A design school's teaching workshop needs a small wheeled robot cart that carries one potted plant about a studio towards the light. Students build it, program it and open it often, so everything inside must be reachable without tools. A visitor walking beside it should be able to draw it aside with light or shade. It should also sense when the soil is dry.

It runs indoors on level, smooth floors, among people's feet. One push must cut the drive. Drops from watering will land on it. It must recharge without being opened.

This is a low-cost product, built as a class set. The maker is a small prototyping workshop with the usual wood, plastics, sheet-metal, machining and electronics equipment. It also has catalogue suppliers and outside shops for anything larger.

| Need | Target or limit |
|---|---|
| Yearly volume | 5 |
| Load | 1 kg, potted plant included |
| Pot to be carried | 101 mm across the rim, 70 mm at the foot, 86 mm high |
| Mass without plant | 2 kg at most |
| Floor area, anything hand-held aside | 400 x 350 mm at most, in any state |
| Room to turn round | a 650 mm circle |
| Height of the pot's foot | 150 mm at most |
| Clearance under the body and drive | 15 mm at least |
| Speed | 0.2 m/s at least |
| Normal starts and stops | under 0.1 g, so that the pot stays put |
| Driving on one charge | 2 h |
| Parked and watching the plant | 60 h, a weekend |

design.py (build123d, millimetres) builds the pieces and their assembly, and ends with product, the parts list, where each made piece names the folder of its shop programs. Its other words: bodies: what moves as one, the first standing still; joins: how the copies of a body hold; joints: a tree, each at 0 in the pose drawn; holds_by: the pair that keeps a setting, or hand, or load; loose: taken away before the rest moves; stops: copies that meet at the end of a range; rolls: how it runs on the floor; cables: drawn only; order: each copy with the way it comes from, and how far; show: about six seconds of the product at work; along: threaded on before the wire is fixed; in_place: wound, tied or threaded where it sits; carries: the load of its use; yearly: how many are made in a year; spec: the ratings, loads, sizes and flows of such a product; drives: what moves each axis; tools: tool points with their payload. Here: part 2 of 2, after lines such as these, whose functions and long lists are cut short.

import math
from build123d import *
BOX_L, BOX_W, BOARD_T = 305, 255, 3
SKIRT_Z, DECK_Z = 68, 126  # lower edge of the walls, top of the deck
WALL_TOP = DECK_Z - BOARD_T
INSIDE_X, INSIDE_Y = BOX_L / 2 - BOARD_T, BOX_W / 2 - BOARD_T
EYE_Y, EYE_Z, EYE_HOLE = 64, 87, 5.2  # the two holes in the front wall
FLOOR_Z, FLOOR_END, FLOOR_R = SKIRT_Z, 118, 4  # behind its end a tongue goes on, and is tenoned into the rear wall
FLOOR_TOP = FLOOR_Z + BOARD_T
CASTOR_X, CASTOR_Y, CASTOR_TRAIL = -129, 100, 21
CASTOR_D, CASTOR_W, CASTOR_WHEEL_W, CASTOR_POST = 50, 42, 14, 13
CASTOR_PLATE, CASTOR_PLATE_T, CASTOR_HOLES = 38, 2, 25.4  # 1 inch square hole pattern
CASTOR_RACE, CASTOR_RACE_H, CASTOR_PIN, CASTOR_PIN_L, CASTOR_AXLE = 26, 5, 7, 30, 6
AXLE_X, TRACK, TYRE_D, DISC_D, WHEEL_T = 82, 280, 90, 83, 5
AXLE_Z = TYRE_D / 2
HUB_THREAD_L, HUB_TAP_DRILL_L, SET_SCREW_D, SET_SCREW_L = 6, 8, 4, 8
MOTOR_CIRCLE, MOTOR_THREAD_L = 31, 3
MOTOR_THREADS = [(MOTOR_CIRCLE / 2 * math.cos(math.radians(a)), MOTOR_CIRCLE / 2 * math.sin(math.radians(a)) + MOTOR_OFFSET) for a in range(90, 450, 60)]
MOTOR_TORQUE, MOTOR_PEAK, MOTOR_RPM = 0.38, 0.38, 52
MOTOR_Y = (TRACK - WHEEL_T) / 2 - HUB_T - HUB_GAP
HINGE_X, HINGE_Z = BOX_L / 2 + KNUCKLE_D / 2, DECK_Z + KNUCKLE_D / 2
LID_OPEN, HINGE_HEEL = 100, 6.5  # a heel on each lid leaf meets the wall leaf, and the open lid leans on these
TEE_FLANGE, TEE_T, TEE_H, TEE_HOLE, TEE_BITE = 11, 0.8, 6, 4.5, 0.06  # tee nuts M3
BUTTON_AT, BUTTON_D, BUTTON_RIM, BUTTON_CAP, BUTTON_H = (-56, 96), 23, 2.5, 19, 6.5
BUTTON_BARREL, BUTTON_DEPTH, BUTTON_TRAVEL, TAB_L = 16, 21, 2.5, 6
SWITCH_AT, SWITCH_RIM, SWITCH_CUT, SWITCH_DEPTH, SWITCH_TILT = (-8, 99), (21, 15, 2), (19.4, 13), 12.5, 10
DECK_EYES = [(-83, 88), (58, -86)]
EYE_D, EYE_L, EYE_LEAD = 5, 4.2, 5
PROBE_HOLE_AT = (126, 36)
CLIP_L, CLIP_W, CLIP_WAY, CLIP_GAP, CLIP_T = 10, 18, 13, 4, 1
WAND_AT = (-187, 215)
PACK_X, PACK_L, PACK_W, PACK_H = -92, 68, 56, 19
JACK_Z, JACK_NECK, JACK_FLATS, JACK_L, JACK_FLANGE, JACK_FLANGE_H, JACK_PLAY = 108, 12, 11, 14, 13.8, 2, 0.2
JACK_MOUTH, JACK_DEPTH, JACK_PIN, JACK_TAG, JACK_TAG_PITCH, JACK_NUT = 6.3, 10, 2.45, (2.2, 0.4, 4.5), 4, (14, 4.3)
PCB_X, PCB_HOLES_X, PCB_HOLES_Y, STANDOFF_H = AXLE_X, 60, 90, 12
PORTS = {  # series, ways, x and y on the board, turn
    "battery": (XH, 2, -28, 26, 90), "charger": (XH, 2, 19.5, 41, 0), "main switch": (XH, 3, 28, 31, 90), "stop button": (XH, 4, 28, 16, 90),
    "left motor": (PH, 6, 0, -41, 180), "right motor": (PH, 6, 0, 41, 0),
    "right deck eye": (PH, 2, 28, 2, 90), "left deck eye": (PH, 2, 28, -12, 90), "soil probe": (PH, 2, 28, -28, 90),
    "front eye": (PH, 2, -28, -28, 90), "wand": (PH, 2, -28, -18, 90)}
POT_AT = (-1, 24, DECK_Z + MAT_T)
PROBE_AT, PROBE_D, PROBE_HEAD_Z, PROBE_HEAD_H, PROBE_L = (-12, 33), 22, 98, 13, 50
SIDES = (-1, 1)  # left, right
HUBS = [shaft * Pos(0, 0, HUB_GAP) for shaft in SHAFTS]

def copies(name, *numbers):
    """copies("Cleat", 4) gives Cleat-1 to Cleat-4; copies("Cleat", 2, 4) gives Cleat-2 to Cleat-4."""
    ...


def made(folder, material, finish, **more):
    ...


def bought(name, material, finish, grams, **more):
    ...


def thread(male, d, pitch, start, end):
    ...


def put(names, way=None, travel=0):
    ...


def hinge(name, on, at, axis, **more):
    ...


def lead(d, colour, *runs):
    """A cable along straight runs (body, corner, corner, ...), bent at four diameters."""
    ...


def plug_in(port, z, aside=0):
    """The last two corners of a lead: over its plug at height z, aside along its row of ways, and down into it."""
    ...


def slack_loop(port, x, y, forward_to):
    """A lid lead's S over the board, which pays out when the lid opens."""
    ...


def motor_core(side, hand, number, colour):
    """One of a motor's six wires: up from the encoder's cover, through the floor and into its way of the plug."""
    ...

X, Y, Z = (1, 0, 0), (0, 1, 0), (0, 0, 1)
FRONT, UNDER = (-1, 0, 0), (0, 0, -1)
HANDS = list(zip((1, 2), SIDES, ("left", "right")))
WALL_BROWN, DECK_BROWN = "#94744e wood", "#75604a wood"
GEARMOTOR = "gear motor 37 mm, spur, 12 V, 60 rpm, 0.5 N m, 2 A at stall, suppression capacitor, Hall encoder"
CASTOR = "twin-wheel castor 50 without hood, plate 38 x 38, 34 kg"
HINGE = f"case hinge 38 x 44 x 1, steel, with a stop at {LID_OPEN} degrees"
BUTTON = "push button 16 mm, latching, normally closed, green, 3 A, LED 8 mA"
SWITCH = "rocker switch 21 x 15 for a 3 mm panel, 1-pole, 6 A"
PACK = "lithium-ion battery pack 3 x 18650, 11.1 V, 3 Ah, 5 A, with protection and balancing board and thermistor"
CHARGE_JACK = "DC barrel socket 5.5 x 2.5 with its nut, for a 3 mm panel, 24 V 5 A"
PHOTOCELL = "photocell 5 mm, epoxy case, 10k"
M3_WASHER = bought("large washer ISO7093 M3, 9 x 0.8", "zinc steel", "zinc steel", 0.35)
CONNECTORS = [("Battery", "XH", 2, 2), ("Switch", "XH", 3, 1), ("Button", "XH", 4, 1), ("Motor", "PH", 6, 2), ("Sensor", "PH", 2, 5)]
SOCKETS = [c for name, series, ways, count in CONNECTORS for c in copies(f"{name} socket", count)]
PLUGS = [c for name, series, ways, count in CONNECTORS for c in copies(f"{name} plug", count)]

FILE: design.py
LID_RUN, FLOOR_RUN = WALL_TOP - CLIP_T - CLIP_GAP / 2, FLOOR_TOP + CLIP_T + CLIP_GAP / 2  # heights of the leads in their clips
MOTOR_CORES = ("red", "black", "green", "blue", "yellow", "white")  # motor, motor, ground, 5 V, A, B
EYE_END, LOOP_Z = WALL_TOP - EYE_LEAD, 112
PACK_LEAD_Z, JACK_LEAD_X = FLOOR_TOP + PACK_H / 2, BOX_L / 2 - JACK_L - JACK_TAG[2]
PROBE_HEAD = (POT_AT[0] + PROBE_AT[0], POT_AT[1] + PROBE_AT[1] + PROBE_D / 2, POT_AT[2] + PROBE_HEAD_Z + 3)

product = {
    "name": "Plant-carrying wheeled robot cart",
    "yearly": 5,
    "pieces": {
        "Floor": made("floor", "MDF", WALL_BROWN),
        "Side wall": made("side_wall", "MDF", WALL_BROWN),
        "Front wall": made("front_wall", "MDF", WALL_BROWN),
        "Rear wall": made("rear_wall", "MDF", WALL_BROWN),
        "Deck": made("deck", "MDF", DECK_BROWN),
        "Rib": made("rib", "MDF", "MDF"),
        "Cleat": made("cleat", "pine", "pine"),
        "Corner block": made("corner_block", "pine", "pine"),
        "Castor pad": made("castor_pad", "plywood", "plywood"),
        "Axle board": made("axle_board", "plywood", "plywood"),
        "Hinge board": made("hinge_board", "plywood", "plywood"),
        "Mat": made("mat", "silicone", "white plastic"),
        "Motor bracket": made("motor_bracket", "aluminium 5052-H32", "aluminium"),
        "Hub": made("hub", "aluminium 6061-T6", "aluminium"),
        "Wheel disc": made("wheel_disc", "ABS", "#dc2114 plastic"),
        "Tyre": made("tyre", "rubber NR", "#3d3530 rubber"),
        "Controller board": made("controller_board", "FR4", "green plastic"),
        "Gearmotor": bought(GEARMOTOR, "steel", "zinc steel", 161, threads=[thread(False, 3, 0.5, (x, y, 0), (x, y, -MOTOR_THREAD_L)) for x, y in MOTOR_THREADS]),
        "Encoder": bought(GEARMOTOR, "ABS", "black plastic", 9),
        "Motor shaft": bought(GEARMOTOR, "steel", "steel", 7),
        "Castor plate": bought(CASTOR, "zinc steel", "blackened steel", 34),
        "Castor body": bought(CASTOR, "PA6", "#242628 plastic", 20),
        "Castor wheel": bought(CASTOR, "PA6", "#303437 plastic", 11),
        "Hinge wall leaf": bought(HINGE, "zinc steel", "zinc steel", 9),
        "Hinge lid leaf": bought(HINGE, "zinc steel", "zinc steel", 6),
        "Tee nut": bought("knock-in tee nut M3 x 6, knurled barrel, steel", "mild steel", "zinc steel", 0.9, threads=[thread(False, 3, 0.5, (0, 0, TEE_T - TEE_H), (0, 0, TEE_T))]),
        "Stop button body": bought(BUTTON, "PC", "#2fae72 plastic", 6, threads=[thread(True, BUTTON_BARREL, 1, (0, 0, 0), (0, 0, -12))]),
        "Stop button cap": bought(BUTTON, "PC", "#2fae72 plastic", 1.5),
        "Stop button nut": bought("panel nut M16 x 1", "PA6", "black plastic", 0.5, threads=[thread(False, BUTTON_BARREL, 1, (0, 0, 0), (0, 0, 3))]),
        "Main switch housing": bought(SWITCH, "PA6", "black plastic", 2.8),
        "Main switch rocker": bought(SWITCH, "PA6", "black plastic", 0.9),
        "Deck photocell": bought(PHOTOCELL, "epoxy", "#e6e2d8 plastic", 0.3),
        "Front photocell": bought(PHOTOCELL, "epoxy", "#3a2a18 plastic", 0.3),
        "Wand photocell": bought(PHOTOCELL, "epoxy", "#e6e2d8 plastic", 0.3),
        "Soil probe": bought("soil moisture probe, two prongs", "ABS", "#1f9a5c plastic", 9),
        "Grommet": bought("rubber grommet 5 x 2, 3 mm panel", "rubber", "#7a5c48 rubber", 0.1),
        "Cable clip": bought("self-adhesive cable clip 18 x 10", "PA6", "white plastic", 0.4),
        "Cable tie": bought("cable tie 2.5 x 100, nylon", "PA6", "white plastic", 0.1),
        "Battery pack": bought(PACK, "steel cans in a PVC sleeve", "#2a62b8 plastic", 150),
        "Battery tie": bought("cable tie 4.8 wide, 200 long, nylon", "PA6", "white plastic", 1.3),
        "Charge jack body": bought(CHARGE_JACK, "PA6-GF30", "black plastic", 2.6, threads=[thread(True, JACK_NECK, 1, (0, 0, 0), (0, 0, -JACK_L))]),
        "Charge jack nut": bought(CHARGE_JACK, "brass", "nickel", 2.1, threads=[thread(False, JACK_NECK, 1, (0, 0, 0), (0, 0, JACK_NUT[1]))]),
        **{f"{name} socket": bought(f"JST {series} socket, {ways}-way", "PA6", "white plastic", 0.1 * ways) for name, series, ways, count in CONNECTORS},
        **{f"{name} plug": bought(f"JST {series} plug, {ways}-way", "PA6", "white plastic", 0.1 * ways) for name, series, ways, count in CONNECTORS},
        "Standoff": bought("brass spacer M3 x 12, hexagonal, threaded through", "brass", "brass", 2.1,
                        threads=[thread(False, 3, 0.5, (0, 0, 0), (0, 0, STANDOFF_H))]),
        "Panel pin": bought("nail 1.2 x 15, flat head 2.8, steel", "mild steel wire", "blackened steel", 0.15),
        "Cleat screw": {"bought": "TAPPING 2.9x13"},
        "Castor bolt": {"bought": "ISO7380 M4x18"},
        "Castor washer": {"bought": "ISO7089 M4"},
        "Castor nut": {"bought": "ISO10511 M4"},
        "Bracket bolt": {"bought": "ISO7380 M3x18"},
        "Wheel washer": {"bought": "ISO7089 M3"},
        "Set screw with thread lock": {"bought": f"ISO4026 M{SET_SCREW_D}x{SET_SCREW_L}"},
        **{name: {"bought": "ISO7380 M3x5"} for name in ("Motor screw with thread lock", "Board screw with nylon patch")},
        **{name: {"bought": "ISO7380 M3x10", "finish": "zinc steel"} for name in ("Wheel screw with nylon patch", "Standoff screw with thread lock", "Hinge bolt",
                        "Hinge screw with nylon patch")},
        **{name: {"bought": "ISO10511 M3"} for name in ("Bracket nut", "Hinge nut")},
        **{name: M3_WASHER for name in ("Bracket washer", "Standoff washer", "Hinge washer")},
        "Pot": bought("ribbed flower pot 100 mm", "ceramic", "#4479cf plastic", 230, prop=True),
        "Soil": bought("potting soil", "soil", "#2b2018 paint", 220, prop=True),
        "Plant": bought("pothos plant", "plant", "#6fa52f paint", 50, prop=True),
    },
    "bodies": {
        "frame": ["Floor-1"],
        **{f"{hand} wheel": [f"{name}-{n}" for name in ("Motor shaft", "Hub", "Set screw with thread lock", "Wheel disc", "Tyre")]
           + copies("Wheel washer", 2 * n - 1, 2 * n) + copies("Wheel screw with nylon patch", 2 * n - 1, 2 * n) for n, s, hand in HANDS},
        **{f"{hand} castor": [f"Castor body-{n}"] for n, s, hand in HANDS},
        **{f"castor wheel {n}": [f"Castor wheel-{n}"] for n in range(1, 5)},
        "lid": ["Deck-1", *copies("Hinge lid leaf", 2), *copies("Hinge bolt", 4), *copies("Hinge washer", 4), *copies("Hinge nut", 4), "Stop button body-1",
                "Stop button nut-1", "Main switch housing-1", *copies("Deck photocell", 2), "Grommet-2", "Cable tie-2", *copies("Cable clip", 3, 5)],
        "stop button": ["Stop button cap-1"],
        "main switch": ["Main switch rocker-1"],
        "load": ["Mat-1", "Pot-1", "Soil-1", "Plant-1", "Soil probe-1"],  # the probe is drawn out first, then pot and mat come off one by one
    },
    "joins": [
        *[[name, "Floor-1", "glue"] for name in [*copies("Cleat", 4), *copies("Rib", 2), *copies("Castor pad", 2), "Axle board-1", *copies("Side wall", 2),
                        "Front wall-1", *copies("Cable clip", 2)]],
        *[[f"Side wall-{n}", name, "glue"] for n in (1, 2) for name in (f"Cleat-{n}", f"Castor pad-{n}", "Rib-1", "Rib-2", "Front wall-1", "Rear wall-1",
                        f"Corner block-{n}", "Hinge board-1")],
        *[["Front wall-1", name, "glue"] for name in ("Cleat-3", *copies("Castor pad", 2), *copies("Corner block", 2), "Front photocell-1")],
        *[["Rear wall-1", name, "glue"] for name in ("Floor-1", "Cleat-4", "Hinge board-1")],
        ["Hinge board-1", "Cleat-4", "glue"], *[[name, "Hinge board-1", "press"] for name in copies("Tee nut", 4)],
        *[["Deck-1", name, "glue"] for name in (*copies("Deck photocell", 2), *copies("Cable clip", 3, 5))],
        *[[f"Tyre-{n}", f"Wheel disc-{n}", "glue"] for n in (1, 2)],  # stretched on over an elastic glue
        *[[socket, "Controller board-1", "solder"] for socket in SOCKETS],
        *[[plug, socket, "press"] for plug, socket in zip(PLUGS, SOCKETS)],  # they hold by their contacts and a friction catch
        *[[tie, name, "tie"] for tie in copies("Battery tie", 2) for name in ("Battery pack-1", "Floor-1")],
        ["Main switch housing-1", "Deck-1", "snap"], ["Grommet-1", "Front wall-1", "snap"], ["Grommet-2", "Deck-1", "snap"],
        ["Pot-1", "Mat-1", "rests"], ["Soil-1", "Pot-1", "rests"],
        ["Plant-1", "Soil-1", "rests"], ["Soil probe-1", "Soil-1", "rests"],  # rooted, and pushed into the soil
    ],
    "joints": [
        *[hinge(f"{hand} wheel", "frame", (AXLE_X, s * MOTOR_Y, AXLE_Z), Y) for n, s, hand in HANDS],
        *[hinge(f"{hand} castor", "frame", (CASTOR_X, s * CASTOR_Y, FLOOR_Z - CASTOR_PLATE_T - CASTOR_RACE_H), Z) for n, s, hand in HANDS],
        *[hinge(f"castor wheel {2 * n - k}", f"{hand} castor", (CASTOR_X + CASTOR_TRAIL, s * CASTOR_Y + i * (CASTOR_W - CASTOR_WHEEL_W) / 2, CASTOR_D / 2), Y)
          for n, s, hand in HANDS for k, i in zip((1, 0), SIDES)],
        hinge("lid", "frame", (HINGE_X, 0, HINGE_Z), Y, range=[0, LID_OPEN], holds_by="hand"),
        hinge("main switch", "lid", (*SWITCH_AT, DECK_Z + SWITCH_RIM[2] / 2), Y, range=[0, 2 * SWITCH_TILT],
              holds_by=["Main switch rocker-1", "Main switch housing-1"]),
        {"name": "stop button", "type": "slide", "on": "lid", "moves": "stop button", "at": [*BUTTON_AT, DECK_Z], "axis": list(UNDER), "range": [0, BUTTON_TRAVEL],
         "holds_by": ["Stop button cap-1", "Stop button body-1"]},
        {"name": "load", "type": "slide", "on": "lid", "moves": "load", "at": list(POT_AT), "axis": list(Z), "range": [0, 40], "loose": True},
    ],
    "stops": [{"joint": "lid", "at": 0, "between": ["Deck-1", "Front wall-1"]}, {"joint": "lid", "at": LID_OPEN, "between": ["Hinge lid leaf-1", "Hinge wall leaf-1"]}],
    # Rated and peak torque are both at 0.5 A, the limit of a motor's bridge, and speed is on the level at 11.1 V: 0.24 m/s.
    # The controller ramps each start and stop over 0.3 s, so that the pot feels under 0.1 g.
    # With 1 kg aboard a wheel bears up to 10 N, and 14 N with all the thrust that its tyre can give. It runs 19.5 mm from the gearhead's boss,
    # where the gearhead's rating of 50 N at 10 mm leaves 25 N.
    "drives": [{"joint": f"{hand} wheel", "by": [f"Gearmotor-{n}", f"Motor shaft-{n}"], "rated": MOTOR_TORQUE, "peak": MOTOR_PEAK, "speed": 6 * MOTOR_RPM}
               for n, s, hand in HANDS],
    "rolls": {"along": list(FRONT), "wheels": [*[[f"{hand} wheel", f"Tyre-{n}"] for n, s, hand in HANDS],
                    *[[f"castor wheel {n}", f"Castor wheel-{n}"] for n in range(1, 5)]]},
    "tools": [{"on": "Deck-1", "at": [*POT_AT[:2], DECK_Z], "payload_kg": 1}],
    "carries": [{"on": ["Deck-1"], "newtons": 10}],
    # Rails, all on the controller board:
    #   Pack, 11.1 V (12.6 V full), 5 A: battery lead, resettable fuse (holds 2 A), main switch (its lead), reverse diode.
    #   Charging, 1 A: a 12.6 V lithium charger at the rear jack, its lead, a blocking diode, the fuse. A5 senses it, and the cart then stays parked.
    #   Motor supply, 1 A at most: through the stop button's normally closed contact (its lead) to two DRV8871 bridges.
    #     Each limits its motor to 0.5 A, set by a resistor, and shuts down when hot; a resettable fuse in each motor's lead holds 0.5 A
    #     and opens in a stall if that limit fails.
    #   5 V, 0.02 A: the Arduino Nano's own. D8 switches 0.03 A more on, for encoders, sensors and lamp, only to measure or to drive.
    # Of the pack's 3 Ah, 2.4 are used: 2.3 h at rated torque, and over four days parked.
    # Left motor: bridge U1 from D5, D6; its encoder: D2, D4; six wires. Right motor: U2 from D9, D10; its encoder: D3, D7; six wires.
    # Photocells: A0 (front wall), A1 (wand, red lead), A2 and A3 (deck). Soil probe: A4 (green lead). Each has a two-core lead.
    # A push opens the stop button, which latches in; its four-core lead also carries its lamp. A7 senses the motor supply, and after a stop
    # the controller drives again only when the main switch has been off and on. There is no brake and no fan.
    "cables": [
        *[lead(1.5, colour, ("frame", (PACK_X + 18 - s * 1.25, PACK_L / 2, PACK_LEAD_Z), (PACK_X + 18 - s * 1.25, 44 + s * 1.25, PACK_LEAD_Z),
                        (-48, 44 + s * 1.25, 85), (-20, 34 + s * 1.25, 85), (20, 26 + s * 1.25, 98), (40, 26 + s * 1.25, 103),
                        *plug_in("battery", 103, s * 1.25))) for s, colour in zip(SIDES, ("black", "red"))],
        *[lead(1.5, colour, ("frame", (JACK_LEAD_X, 0, z), (127, 0, z), (118, 9, z - 2), (PCB_X + PORTS["charger"][2] + s * 1.25, 9, z - 2),
                        *plug_in("charger", z - 2, s * 1.25))) for s, z, colour in zip(SIDES, (JACK_Z - JACK_TAG_PITCH, JACK_Z), ("black", "red"))],
        *[motor_core(s, hand, k, colour) for n, s, hand in HANDS for k, colour in enumerate(MOTOR_CORES)],
        lead(2, "white", ("frame", (EYE_LEAD - INSIDE_X, -EYE_Y, EYE_Z), (-134, -EYE_Y, EYE_Z), (-122, -71, 84), (-98, -73, FLOOR_RUN), (-70, -73, FLOOR_RUN),
                        (-50, -52, 92), (20, -28, 96), (40, -28, 103), *plug_in("front eye", 103))),
        lead(2, "red", ("frame", (WAND_AT[0], WAND_AT[1] - EYE_LEAD, EYE_D / 2 + 0.6), (WAND_AT[0], WAND_AT[1] - 20, 12), (-170, 120, 55), (-162, EYE_Y, EYE_Z),
                        (-134, EYE_Y, EYE_Z), (-122, 71, 84), (-98, 73, FLOOR_RUN), (-70, 73, FLOOR_RUN),
                        (-50, 52, 92), (-20, 40, 92), (15, -18, 90), (40, -18, 103), *plug_in("wand", 103))),
        lead(3, "black", ("lid", (SWITCH_AT[0] + 3.5, SWITCH_AT[1], DECK_Z - SWITCH_DEPTH - TAB_L + 2), (4, 96, 112), (12, 92.5, LID_RUN), (131, 92.5, LID_RUN)),
             slack_loop("main switch", 131, 56, 76)),
        lead(3, "black", ("lid", (*BUTTON_AT, DECK_Z - BUTTON_DEPTH - TAB_L + 1), (-40, 88, 100), (-15, 88, 100), (8, 88, LID_RUN), (127, 88, LID_RUN)),
             slack_loop("stop button", 127, 61, 70)),
        lead(2, "white", ("lid", (*DECK_EYES[0], EYE_END), (*DECK_EYES[0], 108), (-60, 81, 108), (-15, 83.5, 108), (8, 83.5, LID_RUN), (123, 83.5, LID_RUN)),
             slack_loop("right deck eye", 123, 66, 64)),
        lead(2, "white", ("lid", (*DECK_EYES[1], EYE_END), (*DECK_EYES[1], 108), (80, -80, 108), (100, -78, LID_RUN), (123, -78, LID_RUN)),
             slack_loop("left deck eye", 123, -58, 70)),
        lead(2, "#2f9a55", ("load", PROBE_HEAD, (PROBE_HEAD[0], PROBE_HEAD[1] + 16, PROBE_HEAD[2]), (30, 80, 185)),
             ("lid", (78, 28, 166), (PROBE_HOLE_AT[0] - 2, PROBE_HOLE_AT[1], 164), (*PROBE_HOLE_AT, 132), (*PROBE_HOLE_AT, 108)),
             ("frame", (137, 18, 93), (137, -20, 93), (130, -48, 104), (110, -48, 104), *plug_in("soil probe", 104))),
    ],
    "order": [
        put(["Floor-1"]),
        put([*copies("Cleat", 4), *copies("Castor pad", 2), "Axle board-1"], Z, 30),
        put(copies("Cleat screw", 8), UNDER, 20),
        put(copies("Rib", 2), Z, 30),
        put(["Rear wall-1"], Z, 20),
        {"group": "hinge board", "steps": [put(["Hinge board-1"]), put(copies("Tee nut", 4), FRONT, 15)]},
        put(["@hinge board"], Z, 45),  # two screws in its tee nuts hold it to the wall until the glue has set
        put(["Front wall-1"], FRONT, 20),
        *[step for n, s, hand in HANDS for step in (put([f"Side wall-{n}"], (0, s, 0), 20), put(copies("Panel pin", 2 * n - 1, 2 * n), (0, s, 0), 20))],
        put(copies("Corner block", 2), Z, 50),
        *[put([f"Castor plate-{n}", f"Castor body-{n}", *copies("Castor wheel", 2 * n - 1, 2 * n)], UNDER, 20) for n in (1, 2)],
        put(copies("Castor washer", 8), Z, 50),
        put(copies("Castor bolt", 8), Z, 70),
        *[{"put": [f"Castor nut-{n}" for n in numbers], "path": [[0, 0, -9], [0, way * 30, 0], [0, 0, -70]]} for numbers,
          way in (((1, 2, 5, 6), -1), ((3, 4, 7, 8), 1))],
        put(copies("Motor bracket", 2), UNDER, 20),
        put(copies("Bracket bolt", 8), UNDER, 60),
        put(copies("Bracket washer", 8), Z, 50),
        put(copies("Bracket nut", 8), Z, 50),
        *[step for (n, s, hand), hub in zip(HANDS, HUBS) for step in (
            {"put": [f"Gearmotor-{n}", f"Encoder-{n}", f"Motor shaft-{n}"], "path": [[0, -s * 25, 0], [0, 0, -60]]},
            put(copies("Motor screw with thread lock", 3 * n - 2, 3 * n), (0, s, 0), 20),
            put([f"Hub-{n}"], (0, s, 0), 20),
            put([f"Set screw with thread lock-{n}"], Plane(hub).y_dir, 20),
            {"group": f"{hand} tyred disc", "steps": [put([f"Wheel disc-{n}"]), put([f"Tyre-{n}"], (0, s, 0), 15)]},
            put([f"@{hand} tyred disc"], (0, s, 0), 20),
            put(copies("Wheel washer", 2 * n - 1, 2 * n), (0, s, 0), 20),
            put(copies("Wheel screw with nylon patch", 2 * n - 1, 2 * n), (0, s, 0), 20))],
        put(["Charge jack body-1"], X, 25),
        {"put": ["Charge jack nut-1"], "path": [[-20, 0, 0], [0, 0, 30]]},
        put(copies("Standoff", 4), Z, 60),
        put(copies("Standoff washer", 4), UNDER, 80),
        put(copies("Standoff screw with thread lock", 4), UNDER, 80),
        {"group": "controller", "steps": [put(["Controller board-1"]), put(SOCKETS, Z, 20)]},
        put(["@controller"], Z, 50),
        put(copies("Board screw with nylon patch", 4), Z, 50),
        put(copies("Cable clip", 2), Z, 60),
        {"put": ["Front photocell-1"], "path": [[8, 0, 0], [0, 0, 50]]},
        put(["Grommet-1"], FRONT, 15),
        put(["Cable tie-1"], Z, 50),
        put(["Wand photocell-1"], Z, 20),
        put(["Battery pack-1"], Z, 60),
        {"put": copies("Battery tie", 2), "in_place": "tied"},
        put(PLUGS, Z, 50),  # leads pass their grommets before they get their plugs; the lid's are plugged in once it hangs
        {"group": "lid", "steps": [
            put(["Deck-1"]),
            put(["Stop button body-1", "Stop button cap-1"], Z, 40),
            put(["Stop button nut-1"], UNDER, 40),
            put(["Main switch housing-1", "Main switch rocker-1"], Z, 30),
            put([*copies("Deck photocell", 2), *copies("Cable clip", 3, 5)], UNDER, 40),
            put(["Grommet-2"], Z, 15),
            put(["Cable tie-2"], UNDER, 40),
            *[put([f"Hinge lid leaf-{n}", f"Hinge wall leaf-{n}"], Z, 30) for n in (1, 2)],
            put(copies("Hinge bolt", 4), Z, 20),
            put(copies("Hinge washer", 4), UNDER, 40),
            put(copies("Hinge nut", 4), UNDER, 40)]},
        put(["@lid"], Z, 40),
        put(copies("Hinge screw with nylon patch", 4), X, 20),
        put(["Mat-1"], Z, 20),
        {"group": "potted plant", "steps": [put(["Pot-1"]), put(["Soil-1"], Z, 100), put(["Soil probe-1"], Z, 50), put(["Plant-1"], Z, 70)]},
        put(["@potted plant"], Z, 20),
    ],
    "show": [
        {"move": {"main switch": 2 * SWITCH_TILT}, "seconds": 0.4},
        {"move": {"roll": 400}, "seconds": 2},
        {"move": {"roll": 300, "left castor": 180, "right castor": -180}, "seconds": 1},
        {"move": {"roll": -100}, "seconds": 1.8},
        {"move": {"roll": 0, "left castor": 360, "right castor": -360}, "seconds": 1},
        {"move": {"stop button": BUTTON_TRAVEL}, "seconds": 0.4},  # pushed in, it cuts the motors' supply
    ],
    "spec": {"grams": 1500, "volts": 11.1, "watts": 11.5, "run_hours": 2},  # the mass is an estimate, without the plant
}
